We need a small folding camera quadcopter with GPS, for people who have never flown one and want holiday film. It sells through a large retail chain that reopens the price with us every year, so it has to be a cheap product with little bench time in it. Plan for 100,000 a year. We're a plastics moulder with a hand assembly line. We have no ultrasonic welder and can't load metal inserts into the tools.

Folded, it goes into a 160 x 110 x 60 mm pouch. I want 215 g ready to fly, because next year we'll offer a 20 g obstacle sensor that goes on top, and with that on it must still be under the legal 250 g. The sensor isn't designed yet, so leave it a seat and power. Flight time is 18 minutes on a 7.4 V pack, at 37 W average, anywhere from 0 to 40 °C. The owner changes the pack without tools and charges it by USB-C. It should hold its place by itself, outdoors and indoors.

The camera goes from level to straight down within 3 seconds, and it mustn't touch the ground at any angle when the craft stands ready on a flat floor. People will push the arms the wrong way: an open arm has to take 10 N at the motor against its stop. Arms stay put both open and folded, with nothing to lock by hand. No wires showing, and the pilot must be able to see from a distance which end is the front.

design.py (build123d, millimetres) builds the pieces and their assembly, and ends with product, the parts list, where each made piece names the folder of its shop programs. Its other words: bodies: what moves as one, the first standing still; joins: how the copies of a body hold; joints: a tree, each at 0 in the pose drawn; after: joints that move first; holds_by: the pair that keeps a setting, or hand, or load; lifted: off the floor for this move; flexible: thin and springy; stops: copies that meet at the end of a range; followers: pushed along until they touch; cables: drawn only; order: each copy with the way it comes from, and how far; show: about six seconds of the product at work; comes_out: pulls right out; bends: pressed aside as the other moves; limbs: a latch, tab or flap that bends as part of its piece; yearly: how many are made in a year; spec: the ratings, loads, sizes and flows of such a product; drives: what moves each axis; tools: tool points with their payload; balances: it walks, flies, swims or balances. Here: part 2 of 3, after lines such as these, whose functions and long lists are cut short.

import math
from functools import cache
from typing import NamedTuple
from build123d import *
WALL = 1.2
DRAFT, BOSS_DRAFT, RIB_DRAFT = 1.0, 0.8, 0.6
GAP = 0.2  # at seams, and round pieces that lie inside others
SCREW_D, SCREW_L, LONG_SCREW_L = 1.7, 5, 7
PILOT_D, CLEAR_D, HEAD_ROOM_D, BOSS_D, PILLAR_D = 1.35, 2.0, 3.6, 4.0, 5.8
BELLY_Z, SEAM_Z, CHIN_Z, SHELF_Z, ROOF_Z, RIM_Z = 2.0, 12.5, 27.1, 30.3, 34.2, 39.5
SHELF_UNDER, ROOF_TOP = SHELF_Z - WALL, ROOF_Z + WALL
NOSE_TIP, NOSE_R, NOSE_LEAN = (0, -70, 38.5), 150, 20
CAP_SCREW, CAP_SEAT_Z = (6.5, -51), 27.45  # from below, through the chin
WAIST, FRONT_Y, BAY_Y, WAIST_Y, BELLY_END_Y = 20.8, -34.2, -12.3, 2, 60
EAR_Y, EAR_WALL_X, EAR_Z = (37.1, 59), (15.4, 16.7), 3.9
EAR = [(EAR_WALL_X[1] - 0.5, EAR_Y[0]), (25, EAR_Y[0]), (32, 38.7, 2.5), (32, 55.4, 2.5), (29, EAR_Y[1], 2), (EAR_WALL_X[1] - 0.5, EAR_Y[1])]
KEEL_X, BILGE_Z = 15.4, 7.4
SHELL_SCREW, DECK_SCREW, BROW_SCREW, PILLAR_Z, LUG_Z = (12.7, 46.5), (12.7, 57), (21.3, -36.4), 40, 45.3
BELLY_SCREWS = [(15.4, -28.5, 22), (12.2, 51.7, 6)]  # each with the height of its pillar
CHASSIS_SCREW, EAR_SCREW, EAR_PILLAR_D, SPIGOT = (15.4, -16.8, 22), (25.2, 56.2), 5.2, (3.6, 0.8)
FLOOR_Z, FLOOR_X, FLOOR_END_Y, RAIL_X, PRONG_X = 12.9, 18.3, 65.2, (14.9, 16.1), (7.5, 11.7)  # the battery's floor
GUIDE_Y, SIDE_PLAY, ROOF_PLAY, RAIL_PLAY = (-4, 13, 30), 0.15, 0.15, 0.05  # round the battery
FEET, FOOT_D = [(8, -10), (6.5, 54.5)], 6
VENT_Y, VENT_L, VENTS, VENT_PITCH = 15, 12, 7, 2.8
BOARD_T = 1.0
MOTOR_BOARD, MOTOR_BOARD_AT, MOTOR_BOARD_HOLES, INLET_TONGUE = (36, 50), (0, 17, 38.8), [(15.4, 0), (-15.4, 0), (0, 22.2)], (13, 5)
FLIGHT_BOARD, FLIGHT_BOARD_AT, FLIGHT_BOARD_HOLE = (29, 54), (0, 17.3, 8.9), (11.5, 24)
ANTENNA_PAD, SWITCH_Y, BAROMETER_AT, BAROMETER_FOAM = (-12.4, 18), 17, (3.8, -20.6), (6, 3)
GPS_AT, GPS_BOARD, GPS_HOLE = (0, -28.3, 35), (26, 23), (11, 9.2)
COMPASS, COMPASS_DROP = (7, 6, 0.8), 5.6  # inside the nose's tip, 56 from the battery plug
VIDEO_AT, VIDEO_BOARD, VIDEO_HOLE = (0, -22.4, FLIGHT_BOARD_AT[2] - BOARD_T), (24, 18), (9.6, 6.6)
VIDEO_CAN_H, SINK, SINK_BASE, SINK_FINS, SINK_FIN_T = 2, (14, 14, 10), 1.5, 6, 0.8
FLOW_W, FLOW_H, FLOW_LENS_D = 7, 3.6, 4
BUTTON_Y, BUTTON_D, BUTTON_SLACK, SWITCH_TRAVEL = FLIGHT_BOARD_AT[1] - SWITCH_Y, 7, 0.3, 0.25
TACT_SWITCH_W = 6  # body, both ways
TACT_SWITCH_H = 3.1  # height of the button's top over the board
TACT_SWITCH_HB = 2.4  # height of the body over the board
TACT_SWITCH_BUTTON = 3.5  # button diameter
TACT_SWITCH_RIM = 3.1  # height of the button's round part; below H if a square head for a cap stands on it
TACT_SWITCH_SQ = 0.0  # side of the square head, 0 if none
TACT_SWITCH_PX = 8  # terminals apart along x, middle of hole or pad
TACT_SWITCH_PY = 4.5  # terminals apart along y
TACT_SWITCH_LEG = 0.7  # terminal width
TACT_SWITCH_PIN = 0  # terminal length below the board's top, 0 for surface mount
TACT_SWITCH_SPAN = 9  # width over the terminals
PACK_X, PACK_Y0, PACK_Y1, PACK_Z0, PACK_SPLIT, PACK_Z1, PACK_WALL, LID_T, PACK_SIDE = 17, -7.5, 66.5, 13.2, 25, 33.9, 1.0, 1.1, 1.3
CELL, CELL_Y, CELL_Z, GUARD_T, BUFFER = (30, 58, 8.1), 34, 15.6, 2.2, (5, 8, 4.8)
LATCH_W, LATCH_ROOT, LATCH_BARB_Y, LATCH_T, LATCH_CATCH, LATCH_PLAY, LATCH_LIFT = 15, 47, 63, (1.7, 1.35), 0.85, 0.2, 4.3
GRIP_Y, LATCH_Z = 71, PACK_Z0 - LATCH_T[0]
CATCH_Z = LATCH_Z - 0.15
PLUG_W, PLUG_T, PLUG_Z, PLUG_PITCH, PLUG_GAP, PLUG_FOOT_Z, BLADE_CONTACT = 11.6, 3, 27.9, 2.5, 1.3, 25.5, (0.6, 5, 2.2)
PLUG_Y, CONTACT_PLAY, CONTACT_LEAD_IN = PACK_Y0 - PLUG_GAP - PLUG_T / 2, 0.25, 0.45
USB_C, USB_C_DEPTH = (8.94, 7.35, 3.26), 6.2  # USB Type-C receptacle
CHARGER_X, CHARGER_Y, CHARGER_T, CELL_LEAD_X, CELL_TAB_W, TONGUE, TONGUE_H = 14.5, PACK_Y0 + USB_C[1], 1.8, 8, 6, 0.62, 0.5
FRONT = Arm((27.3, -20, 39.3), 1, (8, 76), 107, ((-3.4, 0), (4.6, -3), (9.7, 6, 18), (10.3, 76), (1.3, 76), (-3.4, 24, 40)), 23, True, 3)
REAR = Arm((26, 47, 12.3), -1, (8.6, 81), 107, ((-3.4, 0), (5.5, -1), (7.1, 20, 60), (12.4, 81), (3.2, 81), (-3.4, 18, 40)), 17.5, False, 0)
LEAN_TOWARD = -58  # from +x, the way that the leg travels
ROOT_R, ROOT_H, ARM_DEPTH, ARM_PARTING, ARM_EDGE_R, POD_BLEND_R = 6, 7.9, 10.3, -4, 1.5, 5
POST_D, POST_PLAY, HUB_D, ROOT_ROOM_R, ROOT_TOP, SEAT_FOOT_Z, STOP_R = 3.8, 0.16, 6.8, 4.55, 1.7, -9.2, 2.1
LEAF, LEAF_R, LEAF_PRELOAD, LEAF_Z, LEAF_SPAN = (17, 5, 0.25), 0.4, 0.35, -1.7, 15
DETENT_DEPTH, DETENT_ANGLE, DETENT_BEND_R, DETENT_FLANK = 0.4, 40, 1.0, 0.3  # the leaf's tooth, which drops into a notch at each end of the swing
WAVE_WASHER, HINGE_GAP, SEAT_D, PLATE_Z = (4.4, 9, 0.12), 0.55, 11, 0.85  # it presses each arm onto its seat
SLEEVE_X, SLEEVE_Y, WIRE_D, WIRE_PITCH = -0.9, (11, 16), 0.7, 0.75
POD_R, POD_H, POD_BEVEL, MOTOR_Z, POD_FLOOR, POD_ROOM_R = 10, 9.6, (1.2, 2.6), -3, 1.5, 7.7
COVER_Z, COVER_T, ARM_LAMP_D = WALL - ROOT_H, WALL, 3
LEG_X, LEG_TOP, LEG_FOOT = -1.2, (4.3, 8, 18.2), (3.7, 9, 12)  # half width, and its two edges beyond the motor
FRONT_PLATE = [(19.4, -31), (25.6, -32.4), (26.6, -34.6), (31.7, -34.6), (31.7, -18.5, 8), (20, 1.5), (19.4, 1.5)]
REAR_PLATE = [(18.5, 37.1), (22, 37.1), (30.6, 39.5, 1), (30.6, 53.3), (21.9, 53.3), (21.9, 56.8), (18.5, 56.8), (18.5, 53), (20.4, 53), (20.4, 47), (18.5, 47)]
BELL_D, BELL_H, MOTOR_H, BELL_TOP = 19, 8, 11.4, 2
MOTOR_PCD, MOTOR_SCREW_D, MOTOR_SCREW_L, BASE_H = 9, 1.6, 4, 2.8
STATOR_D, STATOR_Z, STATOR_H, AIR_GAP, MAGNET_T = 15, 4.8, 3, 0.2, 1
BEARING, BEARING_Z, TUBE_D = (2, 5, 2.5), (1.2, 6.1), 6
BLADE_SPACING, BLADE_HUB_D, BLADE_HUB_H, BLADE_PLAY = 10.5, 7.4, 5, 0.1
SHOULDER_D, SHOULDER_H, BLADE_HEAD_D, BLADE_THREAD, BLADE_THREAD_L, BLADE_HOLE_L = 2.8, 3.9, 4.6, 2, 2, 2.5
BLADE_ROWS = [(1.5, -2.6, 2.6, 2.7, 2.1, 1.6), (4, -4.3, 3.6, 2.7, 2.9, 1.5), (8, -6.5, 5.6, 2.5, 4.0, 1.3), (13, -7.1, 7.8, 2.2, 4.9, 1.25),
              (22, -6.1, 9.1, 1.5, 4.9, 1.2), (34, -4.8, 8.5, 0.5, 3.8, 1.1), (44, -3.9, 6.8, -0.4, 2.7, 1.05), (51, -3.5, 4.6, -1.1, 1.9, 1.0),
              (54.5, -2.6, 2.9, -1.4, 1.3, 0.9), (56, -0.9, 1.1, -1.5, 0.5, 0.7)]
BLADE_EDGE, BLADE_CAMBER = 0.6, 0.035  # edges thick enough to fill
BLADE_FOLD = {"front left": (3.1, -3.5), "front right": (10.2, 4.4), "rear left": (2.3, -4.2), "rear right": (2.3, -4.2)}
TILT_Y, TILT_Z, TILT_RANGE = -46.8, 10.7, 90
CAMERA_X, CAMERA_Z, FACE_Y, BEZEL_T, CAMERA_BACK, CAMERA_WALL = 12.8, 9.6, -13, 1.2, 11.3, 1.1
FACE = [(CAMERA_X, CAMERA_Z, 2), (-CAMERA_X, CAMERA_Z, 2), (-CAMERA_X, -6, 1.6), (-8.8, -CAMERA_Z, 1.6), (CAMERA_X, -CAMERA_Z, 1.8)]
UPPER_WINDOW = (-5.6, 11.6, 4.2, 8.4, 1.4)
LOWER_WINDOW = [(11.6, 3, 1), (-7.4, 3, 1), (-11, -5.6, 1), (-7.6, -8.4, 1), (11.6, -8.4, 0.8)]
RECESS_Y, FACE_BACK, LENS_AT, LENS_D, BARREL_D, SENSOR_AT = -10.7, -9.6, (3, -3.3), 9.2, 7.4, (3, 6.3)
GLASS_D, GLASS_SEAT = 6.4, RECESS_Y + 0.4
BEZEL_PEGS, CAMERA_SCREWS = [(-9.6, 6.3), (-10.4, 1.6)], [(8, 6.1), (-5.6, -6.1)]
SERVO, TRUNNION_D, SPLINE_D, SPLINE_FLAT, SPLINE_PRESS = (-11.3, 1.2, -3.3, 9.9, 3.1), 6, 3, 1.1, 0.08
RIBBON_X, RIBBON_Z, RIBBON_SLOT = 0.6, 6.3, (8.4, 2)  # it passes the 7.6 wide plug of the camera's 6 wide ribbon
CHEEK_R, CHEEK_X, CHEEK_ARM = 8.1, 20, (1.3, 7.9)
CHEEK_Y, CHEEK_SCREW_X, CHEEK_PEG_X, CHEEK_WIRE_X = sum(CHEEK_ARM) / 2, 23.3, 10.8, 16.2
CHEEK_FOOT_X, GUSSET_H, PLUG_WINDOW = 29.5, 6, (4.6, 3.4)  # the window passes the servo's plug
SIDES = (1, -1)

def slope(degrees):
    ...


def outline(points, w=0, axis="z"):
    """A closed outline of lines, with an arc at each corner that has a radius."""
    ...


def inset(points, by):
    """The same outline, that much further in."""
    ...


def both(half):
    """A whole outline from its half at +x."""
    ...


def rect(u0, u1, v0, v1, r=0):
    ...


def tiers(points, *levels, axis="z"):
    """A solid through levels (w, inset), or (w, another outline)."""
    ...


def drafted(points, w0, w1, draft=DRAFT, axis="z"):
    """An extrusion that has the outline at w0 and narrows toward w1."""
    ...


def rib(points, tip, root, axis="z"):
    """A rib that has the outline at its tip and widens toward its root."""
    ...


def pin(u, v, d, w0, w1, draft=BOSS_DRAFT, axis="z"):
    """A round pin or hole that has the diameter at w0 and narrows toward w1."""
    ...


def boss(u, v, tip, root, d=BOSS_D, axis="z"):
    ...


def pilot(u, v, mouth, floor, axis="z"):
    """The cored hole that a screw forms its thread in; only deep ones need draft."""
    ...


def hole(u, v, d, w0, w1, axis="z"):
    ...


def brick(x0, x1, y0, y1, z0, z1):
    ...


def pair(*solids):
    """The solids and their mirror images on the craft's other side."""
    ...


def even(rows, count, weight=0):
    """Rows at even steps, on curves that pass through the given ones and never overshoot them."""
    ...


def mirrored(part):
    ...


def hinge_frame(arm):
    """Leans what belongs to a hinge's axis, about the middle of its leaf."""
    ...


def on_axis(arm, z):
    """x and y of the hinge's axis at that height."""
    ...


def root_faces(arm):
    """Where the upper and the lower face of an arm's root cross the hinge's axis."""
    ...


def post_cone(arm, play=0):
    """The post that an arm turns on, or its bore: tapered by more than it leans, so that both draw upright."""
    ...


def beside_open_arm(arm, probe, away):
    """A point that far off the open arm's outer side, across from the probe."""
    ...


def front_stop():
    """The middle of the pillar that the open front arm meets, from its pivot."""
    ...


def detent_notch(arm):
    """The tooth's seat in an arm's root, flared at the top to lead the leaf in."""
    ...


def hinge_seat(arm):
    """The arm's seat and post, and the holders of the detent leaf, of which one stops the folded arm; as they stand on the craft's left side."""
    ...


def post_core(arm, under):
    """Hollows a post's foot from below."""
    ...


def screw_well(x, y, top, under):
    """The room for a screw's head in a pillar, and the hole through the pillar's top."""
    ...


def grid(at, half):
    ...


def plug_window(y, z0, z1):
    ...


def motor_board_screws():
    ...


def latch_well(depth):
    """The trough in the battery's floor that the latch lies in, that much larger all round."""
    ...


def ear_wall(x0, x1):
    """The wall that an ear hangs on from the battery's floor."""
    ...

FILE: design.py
def make_lower_chassis():
    """The battery's floor, with the boards under it and an ear on each side that carries a rear hinge. Only the ears show."""
    under, wall_out, (x0, x1) = FLOOR_Z - WALL, EAR_WALL_X[1], PRONG_X
    (screw_x, screw_y, screw_z), (ear_x, ear_y) = CHASSIS_SCREW, EAR_SCREW
    tip = VIDEO_AT[1] - VIDEO_HOLE[1] - 2.1
    floor = [(x0, PACK_Y0 - 3), (x0, tip, 2), (x1, tip, 2), (x1, screw_y - 3.1), (FLOOR_X + 0.2, screw_y - 3.1, 2), (FLOOR_X + 0.2, BAY_Y - 1.5), (FLOOR_X, BAY_Y - 1.3), (FLOOR_X, EAR_Y[0] - 4),
             (wall_out, EAR_Y[0] - 2.4), (wall_out, EAR_Y[1] + 1.3), (21.7, EAR_Y[1] + 1.3), (21.7, 61), (19, FLOOR_END_Y)]
    touch, heel = ((REAR.pivot[0] + x, REAR.pivot[1] - y) for x, y in (beside_open_arm(REAR, (15, 6.7), 0.06), beside_open_arm(REAR, (15, 2.6), 0.35)))
    with BuildPart() as chassis:
        # Floor, rails that run along it under the battery, and the latch's trough and catch
        add(drafted(both(floor), under, FLOOR_Z, 0))
        chamfer(chassis.faces().sort_by(Axis.Y)[-1].edges().sort_by(Axis.Z)[-1], 0.5)
        rail = [(PACK_Y0, FLOOR_Z - 0.1), (PACK_Y0, PACK_Z0 - RAIL_PLAY), (FLOOR_END_Y - 2.5, PACK_Z0 - RAIL_PLAY), (FLOOR_END_Y - 0.7, FLOOR_Z - 0.1)]
        add(pair(drafted(rail, *RAIL_X, 0, "x")))
        add(latch_well(WALL))
        add([latch_well(0), brick(-LATCH_W / 2 - 0.6, LATCH_W / 2 + 0.6, LATCH_BARB_Y, GRIP_Y, CATCH_Z, PACK_Z0)], mode=Mode.SUBTRACT)
        # Ears and hinges; each open arm meets a buttress on the pillar that is screwed to the frame
        add(pair(ear_wall(*EAR_WALL_X), drafted(EAR, EAR_Z, BELLY_Z)))
        add(pair(hinge_seat(REAR), boss(ear_x, ear_y, SEAM_Z, EAR_Z - 0.1, EAR_PILLAR_D), pin(ear_x, ear_y, SPIGOT[0], SEAM_Z, SEAM_Z + SPIGOT[1], 5)))
        buttress = [heel, touch, (touch[0] - 0.1, touch[1] + 0.8), (28.6, EAR_Y[1] - 0.3), (ear_x, EAR_Y[1] - 0.3), (ear_x, ear_y)]
        add(pair(rib(buttress, SEAM_Z - 0.1, EAR_Z - 0.1), rib(rect(wall_out - 0.3, ear_x, EAR_Y[1] - 1.4, EAR_Y[1] - 0.3), SEAM_Z - 0.1, EAR_Z - 0.1)))
        add(pair(post_core(REAR, BELLY_Z), boss(ear_x, ear_y, SEAM_Z - WALL, BELLY_Z, HEAD_ROOM_D - 0.2), hole(ear_x, ear_y, CLEAR_D, BELLY_Z, SEAM_Z + SPIGOT[1])), mode=Mode.SUBTRACT)
        # Front pillars, ribs, bosses for the boards and the belly, and holes for a driver
        add(pair(boss(screw_x, screw_y, screw_z, FLOOR_Z - 0.1, PILLAR_D - 0.2)))
        add(pair(*screw_well(screw_x, screw_y, screw_z, under)), mode=Mode.SUBTRACT)
        rib_x, seat = FLIGHT_BOARD_HOLE[0] - 0.8, FLIGHT_BOARD_AT[2]
        add(pair(rib(rect(rib_x - 0.5, rib_x + 0.5, tip + 2, FLIGHT_BOARD_AT[1] + FLIGHT_BOARD_HOLE[1]), seat + 0.4, under + 0.1)))
        x, y, z = BELLY_SCREWS[1]
        for x, y, z in [(*at, seat) for at in grid(FLIGHT_BOARD_AT, FLIGHT_BOARD_HOLE) + grid(VIDEO_AT, VIDEO_HOLE)] + [(x, y, z), (-x, y, z)]:
            add(boss(x, y, z, under + 0.1))
            add(pilot(x, y, z, FLOOR_Z), mode=Mode.SUBTRACT)
        add(pair(*[hole(*at, HEAD_ROOM_D, under, FLOOR_Z) for at in (SHELL_SCREW, DECK_SCREW)]), mode=Mode.SUBTRACT)
    return chassis.part


def belly_body(depth, top=SEAM_Z):
    rim = rect(-WAIST + depth, WAIST - depth, FRONT_Y + depth, BELLY_END_Y - depth, 4 - depth)
    keel = rect(-KEEL_X + 0.4 * depth, KEEL_X - 0.4 * depth, FRONT_Y + 1.5 + depth, BELLY_END_Y - 1.5 - depth, 3 - depth)
    return tiers(rim, (BELLY_Z + depth, keel), (BILGE_Z + 0.4 * depth, (SEAM_Z - BILGE_Z) * slope(DRAFT)), (top, (SEAM_Z - top) * slope(DRAFT)))


def belly_openings():
    """Where the belly gives way to the lower chassis: its two ears, its floor and the latch's trough."""
    half = LATCH_W / 2 + 2.1
    return [*pair(drafted(rect(EAR_WALL_X[0] - GAP, 40, EAR_Y[0] - GAP, 70), BELLY_Z - 1, SEAM_Z + 1, -3)),
            brick(-WAIST, WAIST, EAR_Y[1] - 3, 70, FLOOR_Z - WALL - 0.1, SEAM_Z + 1), drafted(rect(-half, half, EAR_Y[1] - 3, 70), CATCH_Z - LATCH_CATCH - WALL - 2 * GAP, SEAM_Z + 1, -3)]


def make_belly():
    floor = BELLY_Z + WALL
    with BuildPart() as belly:
        add(belly_body(0))
        add(belly_body(WALL, SEAM_Z + 1), mode=Mode.SUBTRACT)
        add(belly_openings(), mode=Mode.SUBTRACT)
        # Ribs that locate it in the frame, and its pillars
        add(pair(rib(rect(WAIST - WALL - 1.1, WAIST - WALL - 0.1, 4, 5), SEAM_Z + 1.2, SEAM_Z - 0.2), rib(rect(WAIST - WALL - 1.1, WAIST - 0.6, 4, 5), SEAM_Z, floor) & belly_body(WALL / 2, 20)))
        for x, y, top in BELLY_SCREWS:
            add(pair(boss(x, y, top, BELLY_Z, PILLAR_D - 0.2) & belly_body(WALL / 2, 30)))
            add(pair(*screw_well(x, y, top, BELLY_Z)), mode=Mode.SUBTRACT)
        # Holes for the flow camera and the button, and vents under the flight board and the video module
        add([pin(0, VIDEO_AT[1], FLOW_LENS_D + 0.8, floor, BELLY_Z, -30), hole(0, BUTTON_Y, BUTTON_D + 2 * GAP, BELLY_Z, floor)], mode=Mode.SUBTRACT)
        with BuildSketch(Plane.XY.offset(BELLY_Z)):
            with Locations((0, VENT_Y)), GridLocations(VENT_PITCH, 0, VENTS, 1):
                SlotOverall(VENT_L, 1.4, rotation=90)
            with Locations(*[(side * 2.8 * VENT_PITCH, VIDEO_AT[1]) for side in SIDES]), GridLocations(VENT_PITCH, 0, 3, 1):
                SlotOverall(VENT_L, 1.4, rotation=90)
        extrude(amount=WALL, mode=Mode.SUBTRACT)
    return belly.part


def hinge_plate(arm, points, screws):
    """The same on both faces, so that one plate serves both sides: a pad for the wave washer, with a socket for the post."""
    x, y, _ = arm.pivot
    post = on_axis(arm, PLATE_Z)
    pad = hole(*post, WAVE_WASHER[1] - 0.2, -1, PLATE_Z) - hinge_frame(arm) * hole(0, 0, 2 * SEAT_D, -3, root_faces(arm)[0] + HINGE_GAP)
    pad = Pos(0, 0, -PLATE_Z - WALL / 2) * (pad - pin(*post, POST_D + 0.1, PLATE_Z, -1, -8))
    with BuildPart() as plate:
        with BuildSketch():
            add(Face(outline([(p[0] - x, p[1] - y, *p[2:]) for p in points])))
            with Locations(post, *screws):
                Circle(CLEAR_D / 2, mode=Mode.SUBTRACT)
        extrude(amount=WALL / 2, both=True)
        add([pad, pad.mirror(Plane.XY)])
    return plate.part


def make_front_hinge_plate():
    return hinge_plate(FRONT, FRONT_PLATE, [front_stop()])


def make_rear_hinge_plate():
    return hinge_plate(REAR, REAR_PLATE, [])


def make_detent_leaf():
    length, width, thick = LEAF
    bend, inner, outer = math.radians(DETENT_ANGLE), DETENT_BEND_R, DETENT_BEND_R + thick
    knee = ((inner + thick / 2) * (math.tan(bend / 2) + math.tan(bend)) + DETENT_FLANK) * math.cos(bend)
    apex, shift, across = thick / 2 - knee * math.tan(bend), thick / 2 * math.tan(bend / 2), thick / 2 / math.cos(bend)
    side = [(-length / 2, 0), (-knee - shift, 0, inner), (0, apex - across, outer), (knee + shift, 0, inner), (length / 2, 0),
            (length / 2, thick), (knee - shift, thick, outer), (0, apex + across, inner), (shift - knee, thick, outer), (-length / 2, thick)]
    with BuildPart() as leaf:
        extrude(Face(outline(side, 0, "y")), amount=width / 2, both=True)
        fillet([e for e in leaf.edges().filter_by(Axis.Z) if abs(e.center().X) > LEAF_SPAN / 2], LEAF_R)
    return leaf.part


def beam_side(arm, y, outer):
    """x of the beam's straight outer or inner side at y."""
    (x0, y0, *_), (x1, y1, *_) = (arm.beam[2], arm.beam[3]) if outer else (arm.beam[5], arm.beam[4])
    return x0 + (x1 - x0) * (y - y0) / (y1 - y0)


def cover_screws(arm):
    return [(beam_side(arm, y, True) - WALL - 2.4, y) for y in (30, arm.motor[1] - 17)]


def arm_lamp_at(arm):
    return beam_side(arm, 45, True) - WALL - 2.8, 45


def wire_hole(arm):
    """The motor wires' way down through the pod's floor, hidden under the bell."""
    x, y = arm.motor
    return drafted(rect(x - 3.7, x - 0.2, y - 7.8, y - 5.4), MOTOR_Z - POD_FLOOR - 0.1, MOTOR_Z + 0.1, 0)


def leg_levels(arm):
    x, y = arm.motor
    return [(z, rect(x + LEG_X - half, x + LEG_X + half, y + y0, y + y1, 0.8)) for z, (half, y0, y1) in ((-arm.pivot[2], LEG_FOOT), (ARM_PARTING, LEG_TOP))]


def leg_pocket(arm):
    """The hollow in the leg's inner side."""
    x, y = arm.motor
    side = [(y + 10.5, ARM_PARTING - WALL), (y + LEG_TOP[2] - 1.45, ARM_PARTING - WALL), (y + 12.2, -31), (y + 10.1, -31), (y + 9.6, -POD_H - 1.5), (y + 10.5, -POD_H - 1.5)]
    return drafted(side, x + LEG_X - 5, x + LEG_X + 2.6, DRAFT, "x")


def pod_blend(arm, outer):
    """The hollow curve by which a side of the beam runs into the motor's pod."""
    (x, y), way, r = arm.motor, 1 if outer else -1, POD_BLEND_R - 0.12
    side = beam_side(arm, y - 13, outer)
    centre = Vector(side + way * r, y - math.sqrt((POD_R + r) ** 2 - (side + way * r - x) ** 2))
    on_pod = Vector(x, y) + (centre - Vector(x, y)).normalized() * (POD_R - 0.7)
    web = [(centre.X, centre.Y), (side - way * 0.7, centre.Y), (side - way * 0.7, y - POD_R + 1.4), (on_pod.X, on_pod.Y)]
    return drafted(web, -ROOT_H, -ARM_EDGE_R, 0).cut(*[pin(centre.X, centre.Y, 2 * POD_BLEND_R, ARM_PARTING, z, -DRAFT) for z in (0, -POD_H)])


def build_arm(arm):
    x, y = arm.motor
    beam, lean, hinge, faces, hub = list(arm.beam), slope(DRAFT), hinge_frame(arm), root_faces(arm), on_axis(arm, -ROOT_H)
    underside = [(-10, -ROOT_H), (arm.step_y, -ROOT_H), (arm.step_y + 1.5, -ARM_DEPTH), (y - 8, -ROOT_H), (y + 2, -ROOT_H), (y + 2, -15), (-10, -15)]
    pod = [(0, 0), (POD_R - 0.4, 0), (POD_R - 0.07, -0.4), (POD_R, ARM_PARTING), (POD_R - 0.06, -POD_H + POD_BEVEL[1]), (POD_R - POD_BEVEL[0], -POD_H), (0, -POD_H)]
    channel = drafted(inset(beam, WALL), -ARM_DEPTH - 0.5, -WALL, RIB_DRAFT)
    with BuildPart() as part:
        add(tiers(beam, (-ARM_DEPTH - 1, (ARM_DEPTH + 1 + ARM_PARTING) * lean), (ARM_PARTING, 0), (0, -ARM_PARTING * lean)))
        fillet([e for e in part.edges().group_by(Axis.Z)[-1] if 0 < e.center().Y < y - 1], ARM_EDGE_R)
        add(drafted(underside, -20, 30, 0, "x"), mode=Mode.SUBTRACT)
        add([hinge * pin(0, 0, 2 * ROOT_R, LEAF_Z, z, arm.lean + RIB_DRAFT) for z in faces])
        add([hinge * detent_notch(arm).rotate(Axis.Z, a) for a in (0, arm.swing)], mode=Mode.SUBTRACT)
        add([pod_blend(arm, outer) for outer in (True, False)])
        # The hollow, its hub and the wires' way out of the root
        add([channel - hole(0, 0, 2 * ROOT_R + 2, -ROOT_TOP, 0), pin(*hub, 2 * ROOT_ROOM_R, -ROOT_H - 0.1, -ROOT_TOP, RIB_DRAFT)], mode=Mode.SUBTRACT)
        add(pin(*hub, HUB_D, -ROOT_H, -ROOT_TOP + 0.1, -RIB_DRAFT))
        add([post_cone(arm, POST_PLAY), *[hinge * pin(0, 0, 2 * ROOT_R + 0.4, z, z + way, -10) for z, way in zip(faces, SIDES)]], mode=Mode.SUBTRACT)
        add(drafted(rect(-ROOT_R - 1, -ROOT_ROOM_R + 0.9, -1.6, 1.6), -ROOT_H - 0.1, LEAF_Z - LEAF[1] / 2 - 0.2).rotate(Axis.Z, arm.swing / 2), mode=Mode.SUBTRACT)
        for bx, by in cover_screws(arm):
            add(rib([(bx - 2, by - 2, 1.8), (bx + 2.9, by - 2), (bx + 2.9, by + 2), (bx - 2, by + 2, 1.8)], COVER_Z, -WALL + 0.1))
            add(pilot(bx, by, COVER_Z, -WALL - 0.2), mode=Mode.SUBTRACT)
        # Motor pod and leg
        add(Solid.revolve(Face(outline(pod, 0, "y")), 360, Axis.Z).translate((x, y, 0)))
        if arm.leg:
            add(tiers(None, *leg_levels(arm)))
            add(leg_pocket(arm), mode=Mode.SUBTRACT)
        add([pin(x, y, 2 * (POD_R - WALL), 0, MOTOR_Z, DRAFT), pin(x, y, 2 * POD_ROOM_R, -POD_H, MOTOR_Z - POD_FLOOR, DRAFT)], mode=Mode.SUBTRACT)
        add(channel & brick(-20, 30, y - 12, y, -15, MOTOR_Z - POD_FLOOR), mode=Mode.SUBTRACT)
        add(wire_hole(arm), mode=Mode.SUBTRACT)
        with Locations((x, y, MOTOR_Z - POD_FLOOR / 2)):
            Cylinder(2.2, POD_FLOOR, mode=Mode.SUBTRACT)
            with PolarLocations(MOTOR_PCD / 2, 3, 90):
                Cylinder(CLEAR_D / 2, POD_FLOOR, mode=Mode.SUBTRACT)
    return part.part


def make_front_left_arm():
    return build_arm(FRONT)


def make_front_right_arm():
    return mirrored(build_arm(FRONT))


def make_rear_right_arm():
    return build_arm(REAR)


def make_rear_left_arm():
    return mirrored(build_arm(REAR))


def wire_cover(arm):
    """Flat, so that one cover serves both sides, turned over."""
    with BuildPart() as cover:
        with BuildSketch():
            add(Face(outline(inset(list(arm.beam), WALL + GAP))))
            with Locations((0, 0)):
                Rectangle(30, 2 * (ROOT_R + 1), mode=Mode.SUBTRACT)
            with Locations(arm.motor):
                Circle(POD_ROOM_R - GAP)
            with Locations(*cover_screws(arm)):
                Circle(CLEAR_D / 2, mode=Mode.SUBTRACT)
            with Locations(arm_lamp_at(arm)):
                Circle(ARM_LAMP_D / 2 + 0.05, mode=Mode.SUBTRACT)
        extrude(amount=COVER_T / 2, both=True)
    return cover.part


def make_front_wire_cover():
    return wire_cover(FRONT)


def make_rear_wire_cover():
    return wire_cover(REAR)


def camber_line(row, lift=0, count=5):
    """Points from the leading to the trailing edge; lift 1 gives the blade's back, -1 its face."""
    y, lead, trail, mid, rise, thick = row
    points = []
    for k in range(count):
        t = k / (count - 1)
        half = BLADE_EDGE / 2 + (thick - BLADE_EDGE) / 2 * math.sin(math.pi * t ** 0.8) ** 0.7 if 0 < k < count - 1 else BLADE_EDGE / 2
        points.append(Vector(lead + (trail - lead) * t, y, mid + rise * (0.5 - t) + BLADE_CAMBER * (trail - lead) * 4 * t * (1 - t) + lift * half))
    return points


def blade_rows():
    return even(BLADE_ROWS, 24, 2)


def make_ccw_blade():
    sections = []
    for row in blade_rows():
        back, face = camber_line(row, 1), camber_line(row, -1)
        curves = [Edge.make_spline(points, parameters=list(range(len(points)))) for points in (back, face[::-1])]
        sections.append(Wire([curves[0], Edge.make_line(back[-1], face[-1]), curves[1], Edge.make_line(face[0], back[0])]))
    with BuildPart() as blade:
        Cylinder(BLADE_HUB_D / 2, BLADE_HUB_H, align=(Align.CENTER, Align.CENTER, Align.MIN), rotation=(0, 0, -90))
        chamfer(blade.edges().filter_by(GeomType.CIRCLE), 0.3)
        add(Solid.make_loft(sections))
        with Locations((0, 0, BLADE_HUB_H)):
            CounterBoreHole(SHOULDER_D / 2 + 0.1, BLADE_HEAD_D / 2 + 0.15, BLADE_HUB_H - SHOULDER_H + 2 * BLADE_PLAY, BLADE_HUB_H)
    return blade.part


def make_cw_blade():
    return mirrored(make_ccw_blade())


def trunnion_seats():
    return pair(hole(0, 0, TRUNNION_D + GAP, CAMERA_X - 1.5, CAMERA_X + 1, "x"))


def make_camera_front():
    front, wall = FACE_Y + BEZEL_T, CAMERA_WALL
    with BuildPart() as housing:
        add(drafted(FACE, 0, front, RIB_DRAFT, "y"))
        add(drafted(inset(FACE, wall), 0, FACE_BACK, RIB_DRAFT, "y"), mode=Mode.SUBTRACT)
        add(drafted(LOWER_WINDOW, front, RECESS_Y, 8, "y"), mode=Mode.SUBTRACT)
        add([pin(*LENS_AT, LENS_D, RECESS_Y, FACE_BACK - 0.3, 54, "y"), hole(*LENS_AT, BARREL_D + GAP, RECESS_Y, FACE_BACK, "y")], mode=Mode.SUBTRACT)
        add(pin(*SENSOR_AT, 3, front, front + 0.4, 30, "y"), mode=Mode.SUBTRACT)
        # Bosses, servo cradle and trunnion seats
        for x, z in CAMERA_SCREWS:
            up = math.copysign(1, z)
            add(rib([(x - 2, z - 2 * up, 1.8), (x + 2, z - 2 * up, 1.8), (x + 2, z + 2.8 * up), (x - 2, z + 2.8 * up)], 0, FACE_BACK - 0.1, "y"))
            add(pilot(x, z, 0, FACE_BACK + 0.6, "y"), mode=Mode.SUBTRACT)
        add(rib(rect(-9.6, -8.6, -2.6, 2.6), SERVO[2] - 0.05, FACE_BACK - 0.1, "y"))
        add([hole(x, z, 1.5, front, FACE_BACK, "y") for x, z in BEZEL_PEGS], mode=Mode.SUBTRACT)
        add(trunnion_seats(), mode=Mode.SUBTRACT)
    return housing.part


def camera_back_body(depth):
    side = [(-1, CAMERA_Z + 1), (5.5, CAMERA_Z + 1), (CAMERA_BACK, 4), (CAMERA_BACK, -4), (5.5, -CAMERA_Z - 1), (-1, -CAMERA_Z - 1)]
    side = [(max(y, 0) if y > 0.5 else -2, z) for y, z, _ in inset(side, depth)]
    return drafted(inset(FACE, depth), 0, CAMERA_BACK + 1, RIB_DRAFT, "y") & drafted(side, -20, 20, 0, "x")


def ribbon_slot():
    width, height = RIBBON_SLOT
    return drafted(rect(RIBBON_X - width / 2, RIBBON_X + width / 2, RIBBON_Z - height / 2, RIBBON_Z + height / 2), CAMERA_BACK, 6.3, -3, "y")


def make_camera_back():
    x0, x1, _, y1, half = SERVO
    with BuildPart() as housing:
        add(camera_back_body(0))
        add(camera_back_body(CAMERA_WALL), mode=Mode.SUBTRACT)
        for x, z in CAMERA_SCREWS:
            add(boss(x, z, 0, CAMERA_BACK, PILLAR_D - 0.2, "y") & camera_back_body(CAMERA_WALL / 2))
            add([boss(x, z, WALL, CAMERA_BACK, HEAD_ROOM_D, "y"), hole(x, z, CLEAR_D, 0, 2, "y")], mode=Mode.SUBTRACT)
        cradle = [rect(-9, -8, half + 0.1, CAMERA_Z), rect(-5.2, -4.2, half + 0.1, CAMERA_Z), rect(-0.4, 0.6, -CAMERA_Z, -half - 0.1), rect(x1 + 0.15, x1 + 1.15, -2, 2)]
        add([rib(points, 2, CAMERA_BACK, "y") & camera_back_body(CAMERA_WALL / 2) for points in cradle])
        add(brick(x0 + 2, x1 - 2, y1, CAMERA_BACK - 0.5, -2, 2))  # the servo is bonded to it
        add(ribbon_slot(), mode=Mode.SUBTRACT)
        add(trunnion_seats(), mode=Mode.SUBTRACT)
    return housing.part


def make_bezel():
    back = FACE_Y + BEZEL_T
    with BuildPart() as bezel:
        add(tiers(FACE, (back, 0.1), (FACE_Y + 0.25, 0.12), (FACE_Y, 0.35), axis="y"))
        add([drafted(points, back, FACE_Y, -5, "y") for points in (rect(*UPPER_WINDOW), LOWER_WINDOW)], mode=Mode.SUBTRACT)
        add([hole(x, z, 1.4, back, back + 1.8, "y") for x, z in BEZEL_PEGS])
    return bezel.part


def cheek_body(depth):
    """The round pod beside the camera and its arm, that deep under their surface."""
    rim, top = CAMERA_X + 0.3 - depth, SHELF_UNDER - TILT_Z
    arm = rect(CHEEK_ARM[0] + depth, CHEEK_ARM[1] - depth, 0, top - depth)
    return pin(0, 0, 2 * (CHEEK_R - depth), rim, CHEEK_X - depth, DRAFT, "x").fuse(tiers(None, (rim, arm), (CHEEK_X - depth, [(y, z + 0.12 * (k > 1)) for k, (y, z, _) in enumerate(inset(arm, 0.12))]), axis="x"))


def cheek_holes():
    """The holes in the pod's top, for its screw, its peg and the servo's wires."""
    top = SHELF_UNDER - TILT_Z
    return [*[hole(x, CHEEK_Y, CLEAR_D, top - WALL - 0.3, top) for x in (CHEEK_SCREW_X, CHEEK_PEG_X)], plug_window(CHEEK_Y, top - WALL - 0.3, top)]


def build_cheek(driven):
    top, tip = SHELF_UNDER - TILT_Z, CAMERA_X - CAMERA_WALL - 0.1
    y0, y1 = CHEEK_ARM

    def foot(slim, web, depth):
        half = [(y0 + slim, top), (y0 + slim, top - depth), (y0 + 1.45 - slim, top - depth), (y0 + 1.45 - slim, top - web)]
        return [*half, *[(y0 + y1 - y, z) for y, z in reversed(half)]]

    with BuildPart() as cheek:
        add(cheek_body(0))
        add(cheek_body(WALL), mode=Mode.SUBTRACT)
        # The foot, a channel that tapers outward; the inner flange and the trunnion
        add(tiers(None, (CHEEK_X - 0.5, foot(0.15, WALL + 0.05, WALL + GUSSET_H)), (CHEEK_FOOT_X, foot(0.27, WALL - 0.07, WALL + 0.2)), axis="x"))
        add(tiers(None, (CAMERA_X + 0.3, rect(y0, y1, top - WALL, top)), (CHEEK_PEG_X - 2.3, rect(y0 + 0.1, y1 - 0.1, top - WALL + 0.06, top)), axis="x"))
        add(boss(0, 0, tip, CHEEK_X - WALL + 0.1, TRUNNION_D, "x"))
        if driven:
            add(hole(0, 0, SPLINE_D - SPLINE_PRESS, tip, CHEEK_X - WALL, "x") - brick(0, 30, -3, 3, SPLINE_FLAT - SPLINE_PRESS / 2, 3), mode=Mode.SUBTRACT)
            add(pin(0, 0, SPLINE_D + 0.5, tip, tip + 0.7, 45, "x"), mode=Mode.SUBTRACT)
        else:
            add([pin(0, 0, 3.9, tip, CHEEK_X - WALL, RIB_DRAFT, "x"), drafted(rect(-1.5, 1.5, 0, 4), tip, CHEEK_X - WALL, RIB_DRAFT, "x").rotate(Axis.X, -25)], mode=Mode.SUBTRACT)
        add(cheek_holes(), mode=Mode.SUBTRACT)
    return cheek.part


def make_left_camera_pod():
    return build_cheek(False)


def make_right_camera_pod():
    return mirrored(build_cheek(True))


def pack_outline():
    return rect(-PACK_X, PACK_X, PACK_Y0, PACK_Y1, 2)


def socket_mouth(way):
    """The notch for the blade socket in the lid (way 1), or for the charging socket in the case."""
    width, height = (PLUG_W, 5.4) if way > 0 else (9, 3.7)
    return drafted(rect(-width / 2 - GAP, width / 2 + GAP, PACK_Y0 - 1, PACK_Y0 + 2), PACK_SPLIT + way * height, PACK_SPLIT - way * (TONGUE_H + 0.1), -3)


def pack_half(end):
    """An open half of the battery's case, from the split to its floor or lid, with the mouth of the sockets and the slot of their board."""
    way, wall = (1, LID_T) if end > PACK_SPLIT else (-1, PACK_WALL)
    root, inside, back = end - way * (wall - 0.1), PACK_X - PACK_SIDE - GAP, CHARGER_Y + CHARGER_T + 0.12
    with BuildPart() as half:
        add(tiers(pack_outline(), (PACK_SPLIT, 0), (end - way * 0.5, abs(end - PACK_SPLIT) * slope(RIB_DRAFT)), (end, 0.6)))
        add(drafted(inset(pack_outline(), PACK_SIDE), PACK_SPLIT, end - way * wall, RIB_DRAFT), mode=Mode.SUBTRACT)
        # A bulkhead, notched for the cells' tabs, backs the board and takes the cells' whole end face; two ribs stand before the board
        tip = PACK_SPLIT + (way > 0) * (TONGUE_H + 0.1)
        add([rib(rect(-inside - 0.6, inside + 0.6, back, back + 1.05), tip, root), *pair(rib(rect(CHARGER_X - 2.5, inside + 0.6, CHARGER_Y - WALL, CHARGER_Y - 0.12), tip, root))])
        tabs = CELL_Z + (1 + way / 2) * CELL[2] + way * 0.7
        add(pair(drafted(rect(CELL_LEAD_X - CELL_TAB_W / 2 - GAP, CELL_LEAD_X + CELL_TAB_W / 2 + GAP, back - 1, back + 2), tabs, PACK_SPLIT, -DRAFT)), mode=Mode.SUBTRACT)
        # A tongue on the case laps into a rebate in the lid, with 0.05 between them for the cement
        if way < 0:
            add(drafted(inset(pack_outline(), TONGUE + 0.05), PACK_SPLIT, PACK_SPLIT + TONGUE_H, 0) - drafted(inset(pack_outline(), PACK_SIDE), PACK_SPLIT, PACK_Z1, 0) - socket_mouth(1))
        else:
            add(drafted(inset(pack_outline(), TONGUE), PACK_SPLIT, PACK_SPLIT + TONGUE_H + 0.05, 0), mode=Mode.SUBTRACT)
        add(socket_mouth(way), mode=Mode.SUBTRACT)
    return half.part

def latch_gap(end):
    """The room between the latch and the closed floor over it, which a slide forms from behind."""
    run = (end - LATCH_ROOT) / (PACK_Y1 - LATCH_ROOT)
    half, ceiling = LATCH_W / 2 + 0.4, CELL_Z - PACK_WALL - 0.3
    return tiers(None, (LATCH_ROOT, rect(-half, half, PACK_Z0, ceiling)),
                 (end, rect(-half - 0.3 * run, half + 0.3 * run, PACK_Z0 - (LATCH_T[0] - LATCH_T[1]) * run, ceiling + 0.22 * run)), axis="y")


def make_battery_case():
    floor, half, tooth = PACK_Z0 + PACK_WALL, LATCH_W / 2, CATCH_Z - LATCH_CATCH
    barb = [(LATCH_BARB_Y - 3.4, LATCH_Z + 0.1), (LATCH_BARB_Y - 0.6, tooth), (LATCH_BARB_Y, tooth), (LATCH_BARB_Y, LATCH_Z + 0.1)]
    with BuildPart() as case:
        add(pack_half(PACK_Z0))
        add(pair(rib(rect(11.5, 12.5, CELL_Y - CELL[1] / 2 + 2, CELL_Y + CELL[1] / 2 - 2), CELL_Z, floor - 0.1)))
        # The floor is raised over the latch, and stays closed; it also stops the latch's travel
        add(rib(rect(-half - 1.8, half + 1.8, LATCH_ROOT - WALL, PACK_Y1 - PACK_SIDE + 0.3), CELL_Z, floor - 0.1))
        # The latch: a tongue under the floor, with its barb and a ridge for the thumb
        add(drafted(rect(-half, half, LATCH_ROOT - 2, GRIP_Y, 1), LATCH_Z, PACK_Z0 + 0.1, 0))
        add(latch_gap(GRIP_Y + 1), mode=Mode.SUBTRACT)
        add(drafted(barb, -half + 1, half - 1, 0, "x"))
        add(drafted(rect(-half + 1, half - 1, GRIP_Y - 1.6, GRIP_Y - 0.1, 0.4), LATCH_Z + 0.1, LATCH_Z - 1.4, 10))
    return case.part


def make_battery_lid():
    ledge = PACK_SPLIT + 1.8
    with BuildPart() as lid:
        add(pack_half(PACK_Z1))
        # A hooked lip for the finger, over the latch: one pinch frees the pack and draws it out
        add(drafted(rect(-10, 10, PACK_Y1 - 0.5, GRIP_Y, 0.4), PACK_SPLIT, ledge, 0))
        add(drafted(rect(-9.9, 9.9, GRIP_Y - 1.5, GRIP_Y - 0.1, 0.4), ledge - 0.1, ledge + 2.5, 3))
    return lid.part


def make_power_button():
    with BuildPart() as button:
        add(hole(0, 0, BUTTON_D, -WALL, 0))
        chamfer(button.edges().sort_by(Axis.Z)[0], 0.2)
        add(hole(0, 0, BUTTON_D + 2, 0, 0.9))
        add(hole(0, 0, 2.4, 0, FLIGHT_BOARD_AT[2] - BOARD_T - TACT_SWITCH_H - BUTTON_SLACK - BELLY_Z - WALL))
    return button.part


def bare_board(size, hole_at, thickness=BOARD_T):
    with BuildPart() as board:
        with BuildSketch():
            RectangleRounded(*size, 2)
            with Locations(*grid((0, 0), hole_at)):
                Circle(CLEAR_D / 2, mode=Mode.SUBTRACT)
        extrude(amount=thickness)
    return board.part


def make_motor_board():
    """A tongue at its front end carries the battery plug."""
    x, y, neck = MOTOR_BOARD[0] / 2, MOTOR_BOARD[1] / 2, INLET_TONGUE[0] / 2
    with BuildPart() as board:
        with BuildSketch():
            add(Face(outline(both([(neck, -y - INLET_TONGUE[1], 1), (neck, -y, 1), (x, -y, 1), (x, y, 1)]))))
            with Locations(*MOTOR_BOARD_HOLES):
                Circle(CLEAR_D / 2, mode=Mode.SUBTRACT)
        extrude(amount=BOARD_T)
    return board.part


def make_flight_board():
    return bare_board(FLIGHT_BOARD, FLIGHT_BOARD_HOLE)


# Bought parts
UP = (Align.CENTER, Align.CENTER, Align.MIN)


def cross_recess(top, span, depth):
    blade = tiers(None, (top - depth, rect(-0.3, 0.3, -0.2, 0.2)), (top + 0.01, rect(-span / 2, span / 2, -0.25, 0.25)))
    return [blade, blade.rotate(Axis.Z, 90)]


def pan_screw(d, length, point, head_h):
    with BuildPart() as screw:
        with BuildSketch(Plane.XZ):
            Polygon((0, -length), (point[0] / 2, -length), (d / 2, point[1] - length), (d / 2, 0), (1.6, 0), (1.6, 0.55 * head_h), (1.05, head_h), (0, head_h), align=None)
        revolve(axis=Axis.Z)
        add(cross_recess(head_h, 1.7, 0.8), mode=Mode.SUBTRACT)
    return screw.part


def make_screw():
    return pan_screw(SCREW_D, SCREW_L, (0.3, 1.36), 1.4)


def make_long_screw():
    return pan_screw(SCREW_D, LONG_SCREW_L, (0.3, 1.36), 1.4)


def make_motor_screw():
    return pan_screw(MOTOR_SCREW_D, MOTOR_SCREW_L, (1.2, 0.2), 1.3)


def make_blade_screw():
    with BuildPart() as screw:
        add([hole(0, 0, BLADE_THREAD, -BLADE_THREAD_L, 0), hole(0, 0, SHOULDER_D, 0, SHOULDER_H), hole(0, 0, BLADE_HEAD_D, SHOULDER_H, BLADE_HUB_H)])
        chamfer([screw.edges().sort_by(Axis.Z)[k] for k in (0, -1)], 0.2)
        add(cross_recess(BLADE_HUB_H, 2.4, 1), mode=Mode.SUBTRACT)
    return screw.part


def make_wave_washer():
    """Three waves, at their working height."""
    bore, outer, thickness = WAVE_WASHER
    wave, turns = (HINGE_GAP - thickness) / 2, [math.radians(10 * k) for k in range(36)]
    rims = [Edge.make_spline([(d / 2 * math.cos(a), d / 2 * math.sin(a), wave + wave * math.cos(3 * a)) for a in turns], periodic=True) for d in (bore, outer)]
    with BuildPart() as washer:
        extrude(Face.make_surface_from_curves(*rims), amount=thickness, dir=(0, 0, 1))
    return washer.part


def make_wire_sleeve():
    """Shrunk round an arm's four wires, where they leave for the hinge."""
    inner = (3 * WIRE_PITCH + WIRE_D, WIRE_D)
    with BuildPart() as sleeve:
        with BuildSketch(Plane.XZ), Locations((0, inner[0] / 2 + 0.35)):
            RectangleRounded(inner[1] + 0.7, inner[0] + 0.7, 0.4)
            SlotOverall(*inner, rotation=90, mode=Mode.SUBTRACT)
        extrude(amount=(SLEEVE_Y[1] - SLEEVE_Y[0]) / 2, both=True)
    return sleeve.part


def make_motor_base():
    with BuildPart() as base:
        with BuildSketch():
            Circle(7.2)
            with PolarLocations(8.2, 3, 30):
                Circle(3.9, mode=Mode.SUBTRACT)
            with PolarLocations(MOTOR_PCD / 2, 3, 90):
                Circle(MOTOR_SCREW_D / 2, mode=Mode.SUBTRACT)
        extrude(amount=BASE_H)
        Cylinder(TUBE_D / 2, BEARING_Z[1] + BEARING[2], align=UP)
        add([hole(0, 0, BEARING[1], 0, BEARING_Z[0] + BEARING[2]), hole(0, 0, BEARING[1] - 0.8, 0, MOTOR_H), hole(0, 0, BEARING[1], BEARING_Z[1], MOTOR_H)], mode=Mode.SUBTRACT)
    return base.part


def make_motor_stator():
    with BuildPart() as stator:
        with BuildSketch(Plane.XY.offset(STATOR_Z)):
            Circle(STATOR_D / 2)
            Circle(STATOR_D / 2 - 0.6, mode=Mode.SUBTRACT)
            with PolarLocations(STATOR_D / 2, 9, 20):
                Rectangle(2, 1, mode=Mode.SUBTRACT)
            Circle(TUBE_D / 2 + 0.8)
            with PolarLocations(5.3, 9):
                Rectangle(3.6, 1.2)
            Circle(TUBE_D / 2, mode=Mode.SUBTRACT)
        extrude(amount=STATOR_H)
    return stator.part


def make_motor_windings():
    with BuildPart() as windings:
        with Locations((0, 0, STATOR_Z + STATOR_H / 2)), PolarLocations(5.3, 9):
            add(drafted(rect(-1.3, 1.3, -2.1, 2.1, 0.8), -1.3, 1.3, 0, "x") - brick(-2, 2, -0.6, 0.6, -STATOR_H / 2, STATOR_H / 2))
        add(hole(0, 0, 11, STATOR_Z - 1.1, STATOR_Z - 0.4) - hole(0, 0, 9, 0, MOTOR_H))  # the links between the coils
    return windings.part


def make_motor_bearing():
    bore, outer, width = BEARING
    with BuildPart() as bearing:
        Cylinder(outer / 2, width, align=UP)
        Cylinder(bore / 2, width, align=UP, mode=Mode.SUBTRACT)
        add([hole(0, 0, outer - 0.8, z, z + 0.15) - hole(0, 0, bore + 0.8, 0, width) for z in (0, width - 0.15)], mode=Mode.SUBTRACT)
    return bearing.part


def make_motor_bell():
    under, inner = MOTOR_H - BELL_TOP, STATOR_D + 2 * (AIR_GAP + MAGNET_T)
    with BuildPart() as bell:
        add(hole(0, 0, BELL_D, MOTOR_H - BELL_H, MOTOR_H))
        chamfer(bell.edges().sort_by(Axis.Z)[-1], 0.5)
        add(hole(0, 0, inner, 0, under), mode=Mode.SUBTRACT)
        for angle in (55, 125, 235, 305):
            add(drafted([(2.9, 0, 0.9), (7.9, -3.9, 1.4), (7.9, 3.9, 1.4)], under, MOTOR_H, 0).rotate(Axis.Z, angle) & hole(0, 0, inner - 1.2, 0, MOTOR_H), mode=Mode.SUBTRACT)
        # Blind holes keep the blade screws off the windings
        add(pair(hole(BLADE_SPACING / 2, 0, BLADE_THREAD + 1.2, MOTOR_H - BLADE_HOLE_L - 0.3, under)))
        add(pair(hole(BLADE_SPACING / 2, 0, BLADE_THREAD, MOTOR_H - BLADE_HOLE_L, MOTOR_H)), mode=Mode.SUBTRACT)
        # Shaft, with its collar and clip
        add([hole(0, 0, BEARING[0] - 0.02, 0.4, MOTOR_H + 0.2), hole(0, 0, 2.8, BEARING_Z[1] + BEARING[2] + 0.03, under), hole(0, 0, 2.8, BEARING_Z[0] - 0.43, BEARING_Z[0] - 0.03)])
    return bell.part


def make_motor_magnets():
    inner = STATOR_D / 2 + AIR_GAP
    with BuildPart() as magnets:
        with BuildSketch(Plane.XY.offset(STATOR_Z - 0.5)):
            Circle(inner + MAGNET_T)
            Circle(inner, mode=Mode.SUBTRACT)
            with PolarLocations(inner, 12):
                Rectangle(1.6 * MAGNET_T, 0.7, mode=Mode.SUBTRACT)
        extrude(amount=STATOR_H + 1)
    return magnets.part


def make_arm_lamp():
    with BuildPart() as lamp:
        add(hole(0, 0, ARM_LAMP_D, -1.8, 0))
        chamfer(lamp.edges().sort_by(Axis.Z)[0], 0.6)
        add(hole(0, 0, ARM_LAMP_D + 0.8, 0, 1.2))
    return lamp.part


def make_servo_case():
    x0, x1, y0, y1, half = SERVO
    with BuildPart() as case:
        add(drafted(rect(y0, y1, -half, half, 0.6), x0, x1, 0, "x"))
        add(hole(0, 0, SPLINE_D + 0.05, x0, x0 + 3, "x"), mode=Mode.SUBTRACT)
    return case.part


def make_servo_shaft():
    with BuildPart() as shaft:
        add(hole(0, 0, SPLINE_D, SERVO[0] + 2.95, SERVO[0] - 4.5, "x"))
        add(brick(SERVO[0] - 5, SERVO[0], -2, 2, SPLINE_FLAT, 2), mode=Mode.SUBTRACT)
    return shaft.part


def make_camera_module():
    x, z = LENS_AT
    with BuildPart() as module:
        add([hole(x, z, BARREL_D, RECESS_Y - 0.2, FACE_BACK, "y"), brick(x - 4.2, x + 4.2, FACE_BACK, FACE_BACK + 5.2, z - 4.2, z + 4.2)])
        add(hole(x, z, GLASS_D + 0.05, RECESS_Y - 0.2, GLASS_SEAT, "y"), mode=Mode.SUBTRACT)
    return module.part


def make_camera_lens():
    with BuildPart() as lens:
        with BuildSketch(Plane.XZ):
            with BuildLine():
                Polyline((0, 1), (0, 0), (GLASS_D / 2, 0), (GLASS_D / 2, 0.3))
                TangentArc((0, 1), (GLASS_D / 2, 0.3), tangent=(1, 0))
            make_face()
        revolve(axis=Axis.Z)
    return lens.part


def make_flow_camera():
    with BuildPart() as camera:
        Box(FLOW_W, FLOW_W, FLOW_H, align=UP)
        add(hole(0, 0, FLOW_LENS_D, -0.8, 0))
    return camera.part


def make_gps_module():
    with BuildPart() as module:
        add(bare_board(GPS_BOARD, GPS_HOLE))
        add(brick(-7, 7, -8, 3, -2, 0))
    return module.part


def make_gps_patch():
    with BuildPart() as patch:
        add(drafted(rect(-9, 9, -9, 9, 1.5), BOARD_T, BOARD_T + 4, 0))
    return patch.part


def make_compass():
    width, height, thickness = COMPASS
    with BuildPart() as compass:
        Box(width, height, thickness, align=UP)
        Box(3, 3, thickness + 0.9, align=UP)
    return compass.part


def make_video_module():
    with BuildPart() as module:
        add(bare_board(VIDEO_BOARD, VIDEO_HOLE))
        Box(SINK[0], SINK[1], BOARD_T + VIDEO_CAN_H, align=UP)
    return module.part


def make_heat_sink():
    width, length, height = SINK
    with BuildPart() as sink:
        Box(width, length, SINK_BASE, align=UP)
        with GridLocations((width - SINK_FIN_T) / (SINK_FINS - 1), 0, SINK_FINS, 1):
            Box(SINK_FIN_T, length, height, align=UP)
    return sink.part


def make_barometer_foam():
    """Keeps wind and light off the barometer; drawn as it lies over the chip."""
    width, height = BAROMETER_FOAM
    with BuildPart() as foam:
        Box(width, width, height, align=UP)
        Box(3.2, 3.2, 1.2, align=UP, mode=Mode.SUBTRACT)
    return foam.part


def make_wifi_antenna():
    with BuildPart() as antenna:
        Box(10, 0.4, 10, align=(Align.CENTER, Align.MIN, Align.CENTER))
    return antenna.part


def make_tact_switch_body():
    side, pin = TACT_SWITCH_W / 2, TACT_SWITCH_PX / 2
    leg = [(side - 0.3, 1), (side - 0.3, 1.3), (side + 0.7, 1.3), (side + 0.7, 0.3), (TACT_SWITCH_SPAN / 2, 0.3), (TACT_SWITCH_SPAN / 2, 0), (side + 0.4, 0), (side + 0.4, 1)]
    if TACT_SWITCH_PIN:  # kinked, so that it holds in the board until it is soldered
        leg = [(side - 0.3, 1), (side - 0.3, 1.3), (pin + 0.15, 1.3), (pin + 0.15, 0), (TACT_SWITCH_SPAN / 2, -1), (pin + 0.15, -2), (pin + 0.1, -TACT_SWITCH_PIN),
               (pin - 0.1, -TACT_SWITCH_PIN), (pin - 0.15, -2), (TACT_SWITCH_SPAN / 2 - 0.3, -1), (pin - 0.15, 0), (pin - 0.15, 1)]
    with BuildPart() as body:
        with Locations((0, 0, (TACT_SWITCH_HB - 0.4) / 2)):
            Box(TACT_SWITCH_W, TACT_SWITCH_W, TACT_SWITCH_HB - 0.4)
        with Locations((0, 0, TACT_SWITCH_HB - 0.2)):
            Box(TACT_SWITCH_W - 0.3, TACT_SWITCH_W - 0.3, 0.4)  # the steel cover
        with Locations(*[(s * 0.38 * TACT_SWITCH_W, t * 0.38 * TACT_SWITCH_W, TACT_SWITCH_HB + 0.1) for s in (-1, 1) for t in (-1, 1)]):
            Cylinder(0.07 * TACT_SWITCH_W, 0.2)  # the pegs that rivet it on
        with Locations((0, 0, TACT_SWITCH_HB)):
            Cylinder(TACT_SWITCH_BUTTON / 2 + 0.1, 2.6, mode=Mode.SUBTRACT)
        for y in (-TACT_SWITCH_PY / 2, TACT_SWITCH_PY / 2):
            with BuildSketch(Plane.XZ.offset(y)):
                with BuildLine():
                    Polyline(*leg, close=True)
                make_face()
                mirror(about=Plane.YZ)
            extrude(amount=TACT_SWITCH_LEG / 2, both=True)
    return body.part


def make_tact_switch_button():
    with BuildPart() as button:
        with Locations((0, 0, TACT_SWITCH_HB - 0.8)):
            Cylinder(TACT_SWITCH_BUTTON / 2, TACT_SWITCH_RIM - TACT_SWITCH_HB + 0.8, align=(Align.CENTER, Align.CENTER, Align.MIN))
        chamfer(button.faces().sort_by(Axis.Z)[-1].edges(), 0.15)
        if TACT_SWITCH_SQ:
            with Locations((0, 0, (TACT_SWITCH_RIM + TACT_SWITCH_H) / 2)):
                Box(TACT_SWITCH_SQ, TACT_SWITCH_SQ, TACT_SWITCH_H - TACT_SWITCH_RIM)  # a cap presses onto it
    return button.part


def contacts(*levels):
    """The four blades, or their slots, through levels (y, how much larger all round)."""
    width, _, height = BLADE_CONTACT
    return [tiers(rect(x - width / 2, x + width / 2, PLUG_Z - height / 2, PLUG_Z + height / 2), *[(y, -by) for y, by in levels], axis="y") for x in [(k - 1.5) * PLUG_PITCH for k in range(4)]]


def make_battery_plug():
    tip = PACK_Y0 + BLADE_CONTACT[1]
    with BuildPart() as plug:
        add(brick(-PLUG_W / 2, PLUG_W / 2, PLUG_Y - PLUG_T / 2, PLUG_Y + PLUG_T / 2, PLUG_FOOT_Z, MOTOR_BOARD_AT[2]))
        add(contacts((PLUG_Y, 0), (tip - 0.8, 0), (tip, -0.2)))
    return plug.part


def make_charger_board():
    """The pack's own board, with the USB-C socket that charges it, and the socket whose springs follow the blades in funnelled slots."""
    width, _, height = USB_C
    with BuildPart() as board:
        add(brick(-CHARGER_X, CHARGER_X, CHARGER_Y, CHARGER_Y + CHARGER_T, PACK_Z0 + PACK_WALL, PACK_Z1 - LID_T - 0.2))
        add(brick(-PLUG_W / 2, PLUG_W / 2, PACK_Y0, CHARGER_Y, PLUG_Z - 2.4, PLUG_Z + 2.4))
        add(contacts((PACK_Y0, CONTACT_PLAY + CONTACT_LEAD_IN), (PACK_Y0 + 0.8, CONTACT_PLAY), (PACK_Y0 + BLADE_CONTACT[1] + 0.6, CONTACT_PLAY)), mode=Mode.SUBTRACT)
        usb = rect(-width / 2, width / 2, PACK_SPLIT - 3.6, PACK_SPLIT - 3.6 + height, 1.4)
        add(drafted(usb, PACK_Y0, CHARGER_Y, 0, "y"))
        add(drafted(inset(usb, 0.3), PACK_Y0, PACK_Y0 + USB_C_DEPTH, 0, "y"), mode=Mode.SUBTRACT)
    return board.part


def make_cell():
    with BuildPart() as cell:
        Box(*CELL, align=UP)
        fillet(cell.edges().filter_by(Axis.Y), 1.5)
    return cell.part


def make_cell_pad():
    """Foam that leaves the cells room to swell; this and the guard are drawn as fitted, squeezed by a third."""
    with BuildPart() as pad:
        Box(20, 40, PACK_Z1 - LID_T - CELL_Z - 2 * CELL[2], align=UP)
    return pad.part


def make_cell_guard():
    """Foam over the whole of each end of the cells, slit for their tabs."""
    with BuildPart() as guard:
        Box(CELL[0], GUARD_T, 2 * CELL[2], align=UP)
        with Locations(*[(side * CELL_LEAD_X, 0, (k + 0.5) * CELL[2]) for side in SIDES for k in range(2)]):
            Box(CELL_TAB_W, GUARD_T, 1.1, mode=Mode.SUBTRACT)
    return guard.part


def make_battery_buffer():
    """Foam that the pack's nose squeezes: it holds the pack back against its latch, and starts it out."""
    width, height, depth = BUFFER
    with BuildPart() as buffer:
        Box(width, depth, height, align=(Align.CENTER, Align.MIN, Align.CENTER))
    return buffer.part


def make_foot():
    with BuildPart() as foot:
        Cone(FOOT_D / 2 - 0.5, FOOT_D / 2, BELLY_Z, align=(Align.CENTER, Align.CENTER, Align.MAX))
    return foot.part


# Places
CORNERS = {"front left": (FRONT, 1), "front right": (FRONT, -1), "rear left": (REAR, 1), "rear right": (REAR, -1)}
FLIP, FROM_BEHIND, CAMERA = Rot(0, 180, 0), Rot(-90, 0, 0), Pos(0, TILT_Y, TILT_Z)
FACE_DOWN = Pos(FLIGHT_BOARD_AT) * Rot(180, 0, 0)  # the flight board's place
SWITCH_AT = FACE_DOWN * Pos(0, SWITCH_Y, BOARD_T)
COMPASS_AT = Pos(NOSE_TIP) * Rot(NOSE_LEAN - 90, 0, 0) * Pos(0, COMPASS_DROP, WALL + 0.09)


def on_arm(corner, x, y, z):
    """A point of an arm's own frame, in the craft."""
    arm, side = CORNERS[corner]
    return [side * (arm.pivot[0] + x), arm.pivot[1] + arm.heading * y, arm.pivot[2] + z]


def hand(corner):
    """1 where the rotor turns counter-clockwise, seen from above."""
    arm, side = CORNERS[corner]
    return -side * arm.heading


def hinge_place(corner):
    """The frame of a hinge's axis, in the craft."""
    arm, side = CORNERS[corner]
    toward = 90 - side * (90 - LEAN_TOWARD)
    return Pos(*on_arm(corner, 0, 0, LEAF_Z)) * Rot(0, 0, toward) * Rot(0, arm.lean, 0) * Pos(0, 0, -LEAF_Z)


def hinge_axis(corner):
    arm, _ = CORNERS[corner]
    return [hand(corner) * (a - b) for a, b in zip(on_arm(corner, *on_axis(arm, LEAF_Z + 1), 1), on_arm(corner, 0, 0, 0))]


def motor_place(corner):
    arm, _ = CORNERS[corner]
    return Pos(*on_arm(corner, *arm.motor, MOTOR_Z)) * Rot(0, 0, 90 - 90 * arm.heading)


def blade_pivot(corner, outer):
    arm, _ = CORNERS[corner]
    return on_arm(corner, arm.motor[0] + (1 if outer else -1) * BLADE_SPACING / 2, arm.motor[1], MOTOR_Z + MOTOR_H)


def blade_place(corner, outer):
    arm, _ = CORNERS[corner]
    return Pos(*blade_pivot(corner, outer)) * Pos(0, 0, BLADE_PLAY) * Rot(0, 0, 90 + 90 * arm.heading + hand(corner) * BLADE_FOLD[corner][not outer])


def screw_places():
    """Every thread-forming screw of 5 mm, by what it holds."""
    under = lambda at, z: [Pos(side * at[0], at[1], z) * FLIP for side in SIDES]
    return {
        **{corner: [Pos(*on_arm(corner, x, y, COVER_Z - COVER_T)) * FLIP for x, y in cover_screws(arm)] for corner, (arm, _) in CORNERS.items()},
        "nose": under(CAP_SCREW, CAP_SEAT_Z),
        "motor board": [Pos(x, y, MOTOR_BOARD_AT[2] + BOARD_T) for x, y in motor_board_screws()],
        "gps": [Pos(x, y, GPS_AT[2] + BOARD_T) for x, y in grid(GPS_AT, GPS_HOLE)[:2]],
        "front hinges": [Pos(*on_arm(c, *at, PLATE_Z + WALL)) for c in ("front left", "front right") for at in (on_axis(FRONT, PLATE_Z), front_stop())],
        "rear hinges": [Pos(*on_arm(c, 0, 0, PLATE_Z + WALL)) for c in ("rear left", "rear right")],
        "chassis": under(CHASSIS_SCREW, CHASSIS_SCREW[2] - WALL),
        "top shell": under(BROW_SCREW, PILLAR_Z - WALL) + under(SHELL_SCREW, PILLAR_Z - WALL),
        "tail deck": under(DECK_SCREW, PILLAR_Z - WALL),
        "flight board": [Pos(x, y, FLIGHT_BOARD_AT[2] - BOARD_T) * FLIP for x, y in grid(FLIGHT_BOARD_AT, FLIGHT_BOARD_HOLE)],
        "video": [Pos(x, y, VIDEO_AT[2]) * FLIP for x, y in grid(VIDEO_AT, VIDEO_HOLE)[:2]],
        "belly": [place for at in BELLY_SCREWS for place in under(at, at[2] - WALL)],
        "camera": [CAMERA * Pos(x, WALL, z) * FROM_BEHIND for x, z in CAMERA_SCREWS],
        "pods": under((CHEEK_SCREW_X, TILT_Y + CHEEK_Y), SHELF_UNDER - WALL)}


if __name__ == "__main__":
    screw, long_screw, motor_screw, blade_screw = make_screw(), make_long_screw(), make_motor_screw(), make_blade_screw()
    base, stator, windings, bearing, bell, magnets = (make_motor_base(), make_motor_stator(), make_motor_windings(), make_motor_bearing(), make_motor_bell(), make_motor_magnets())
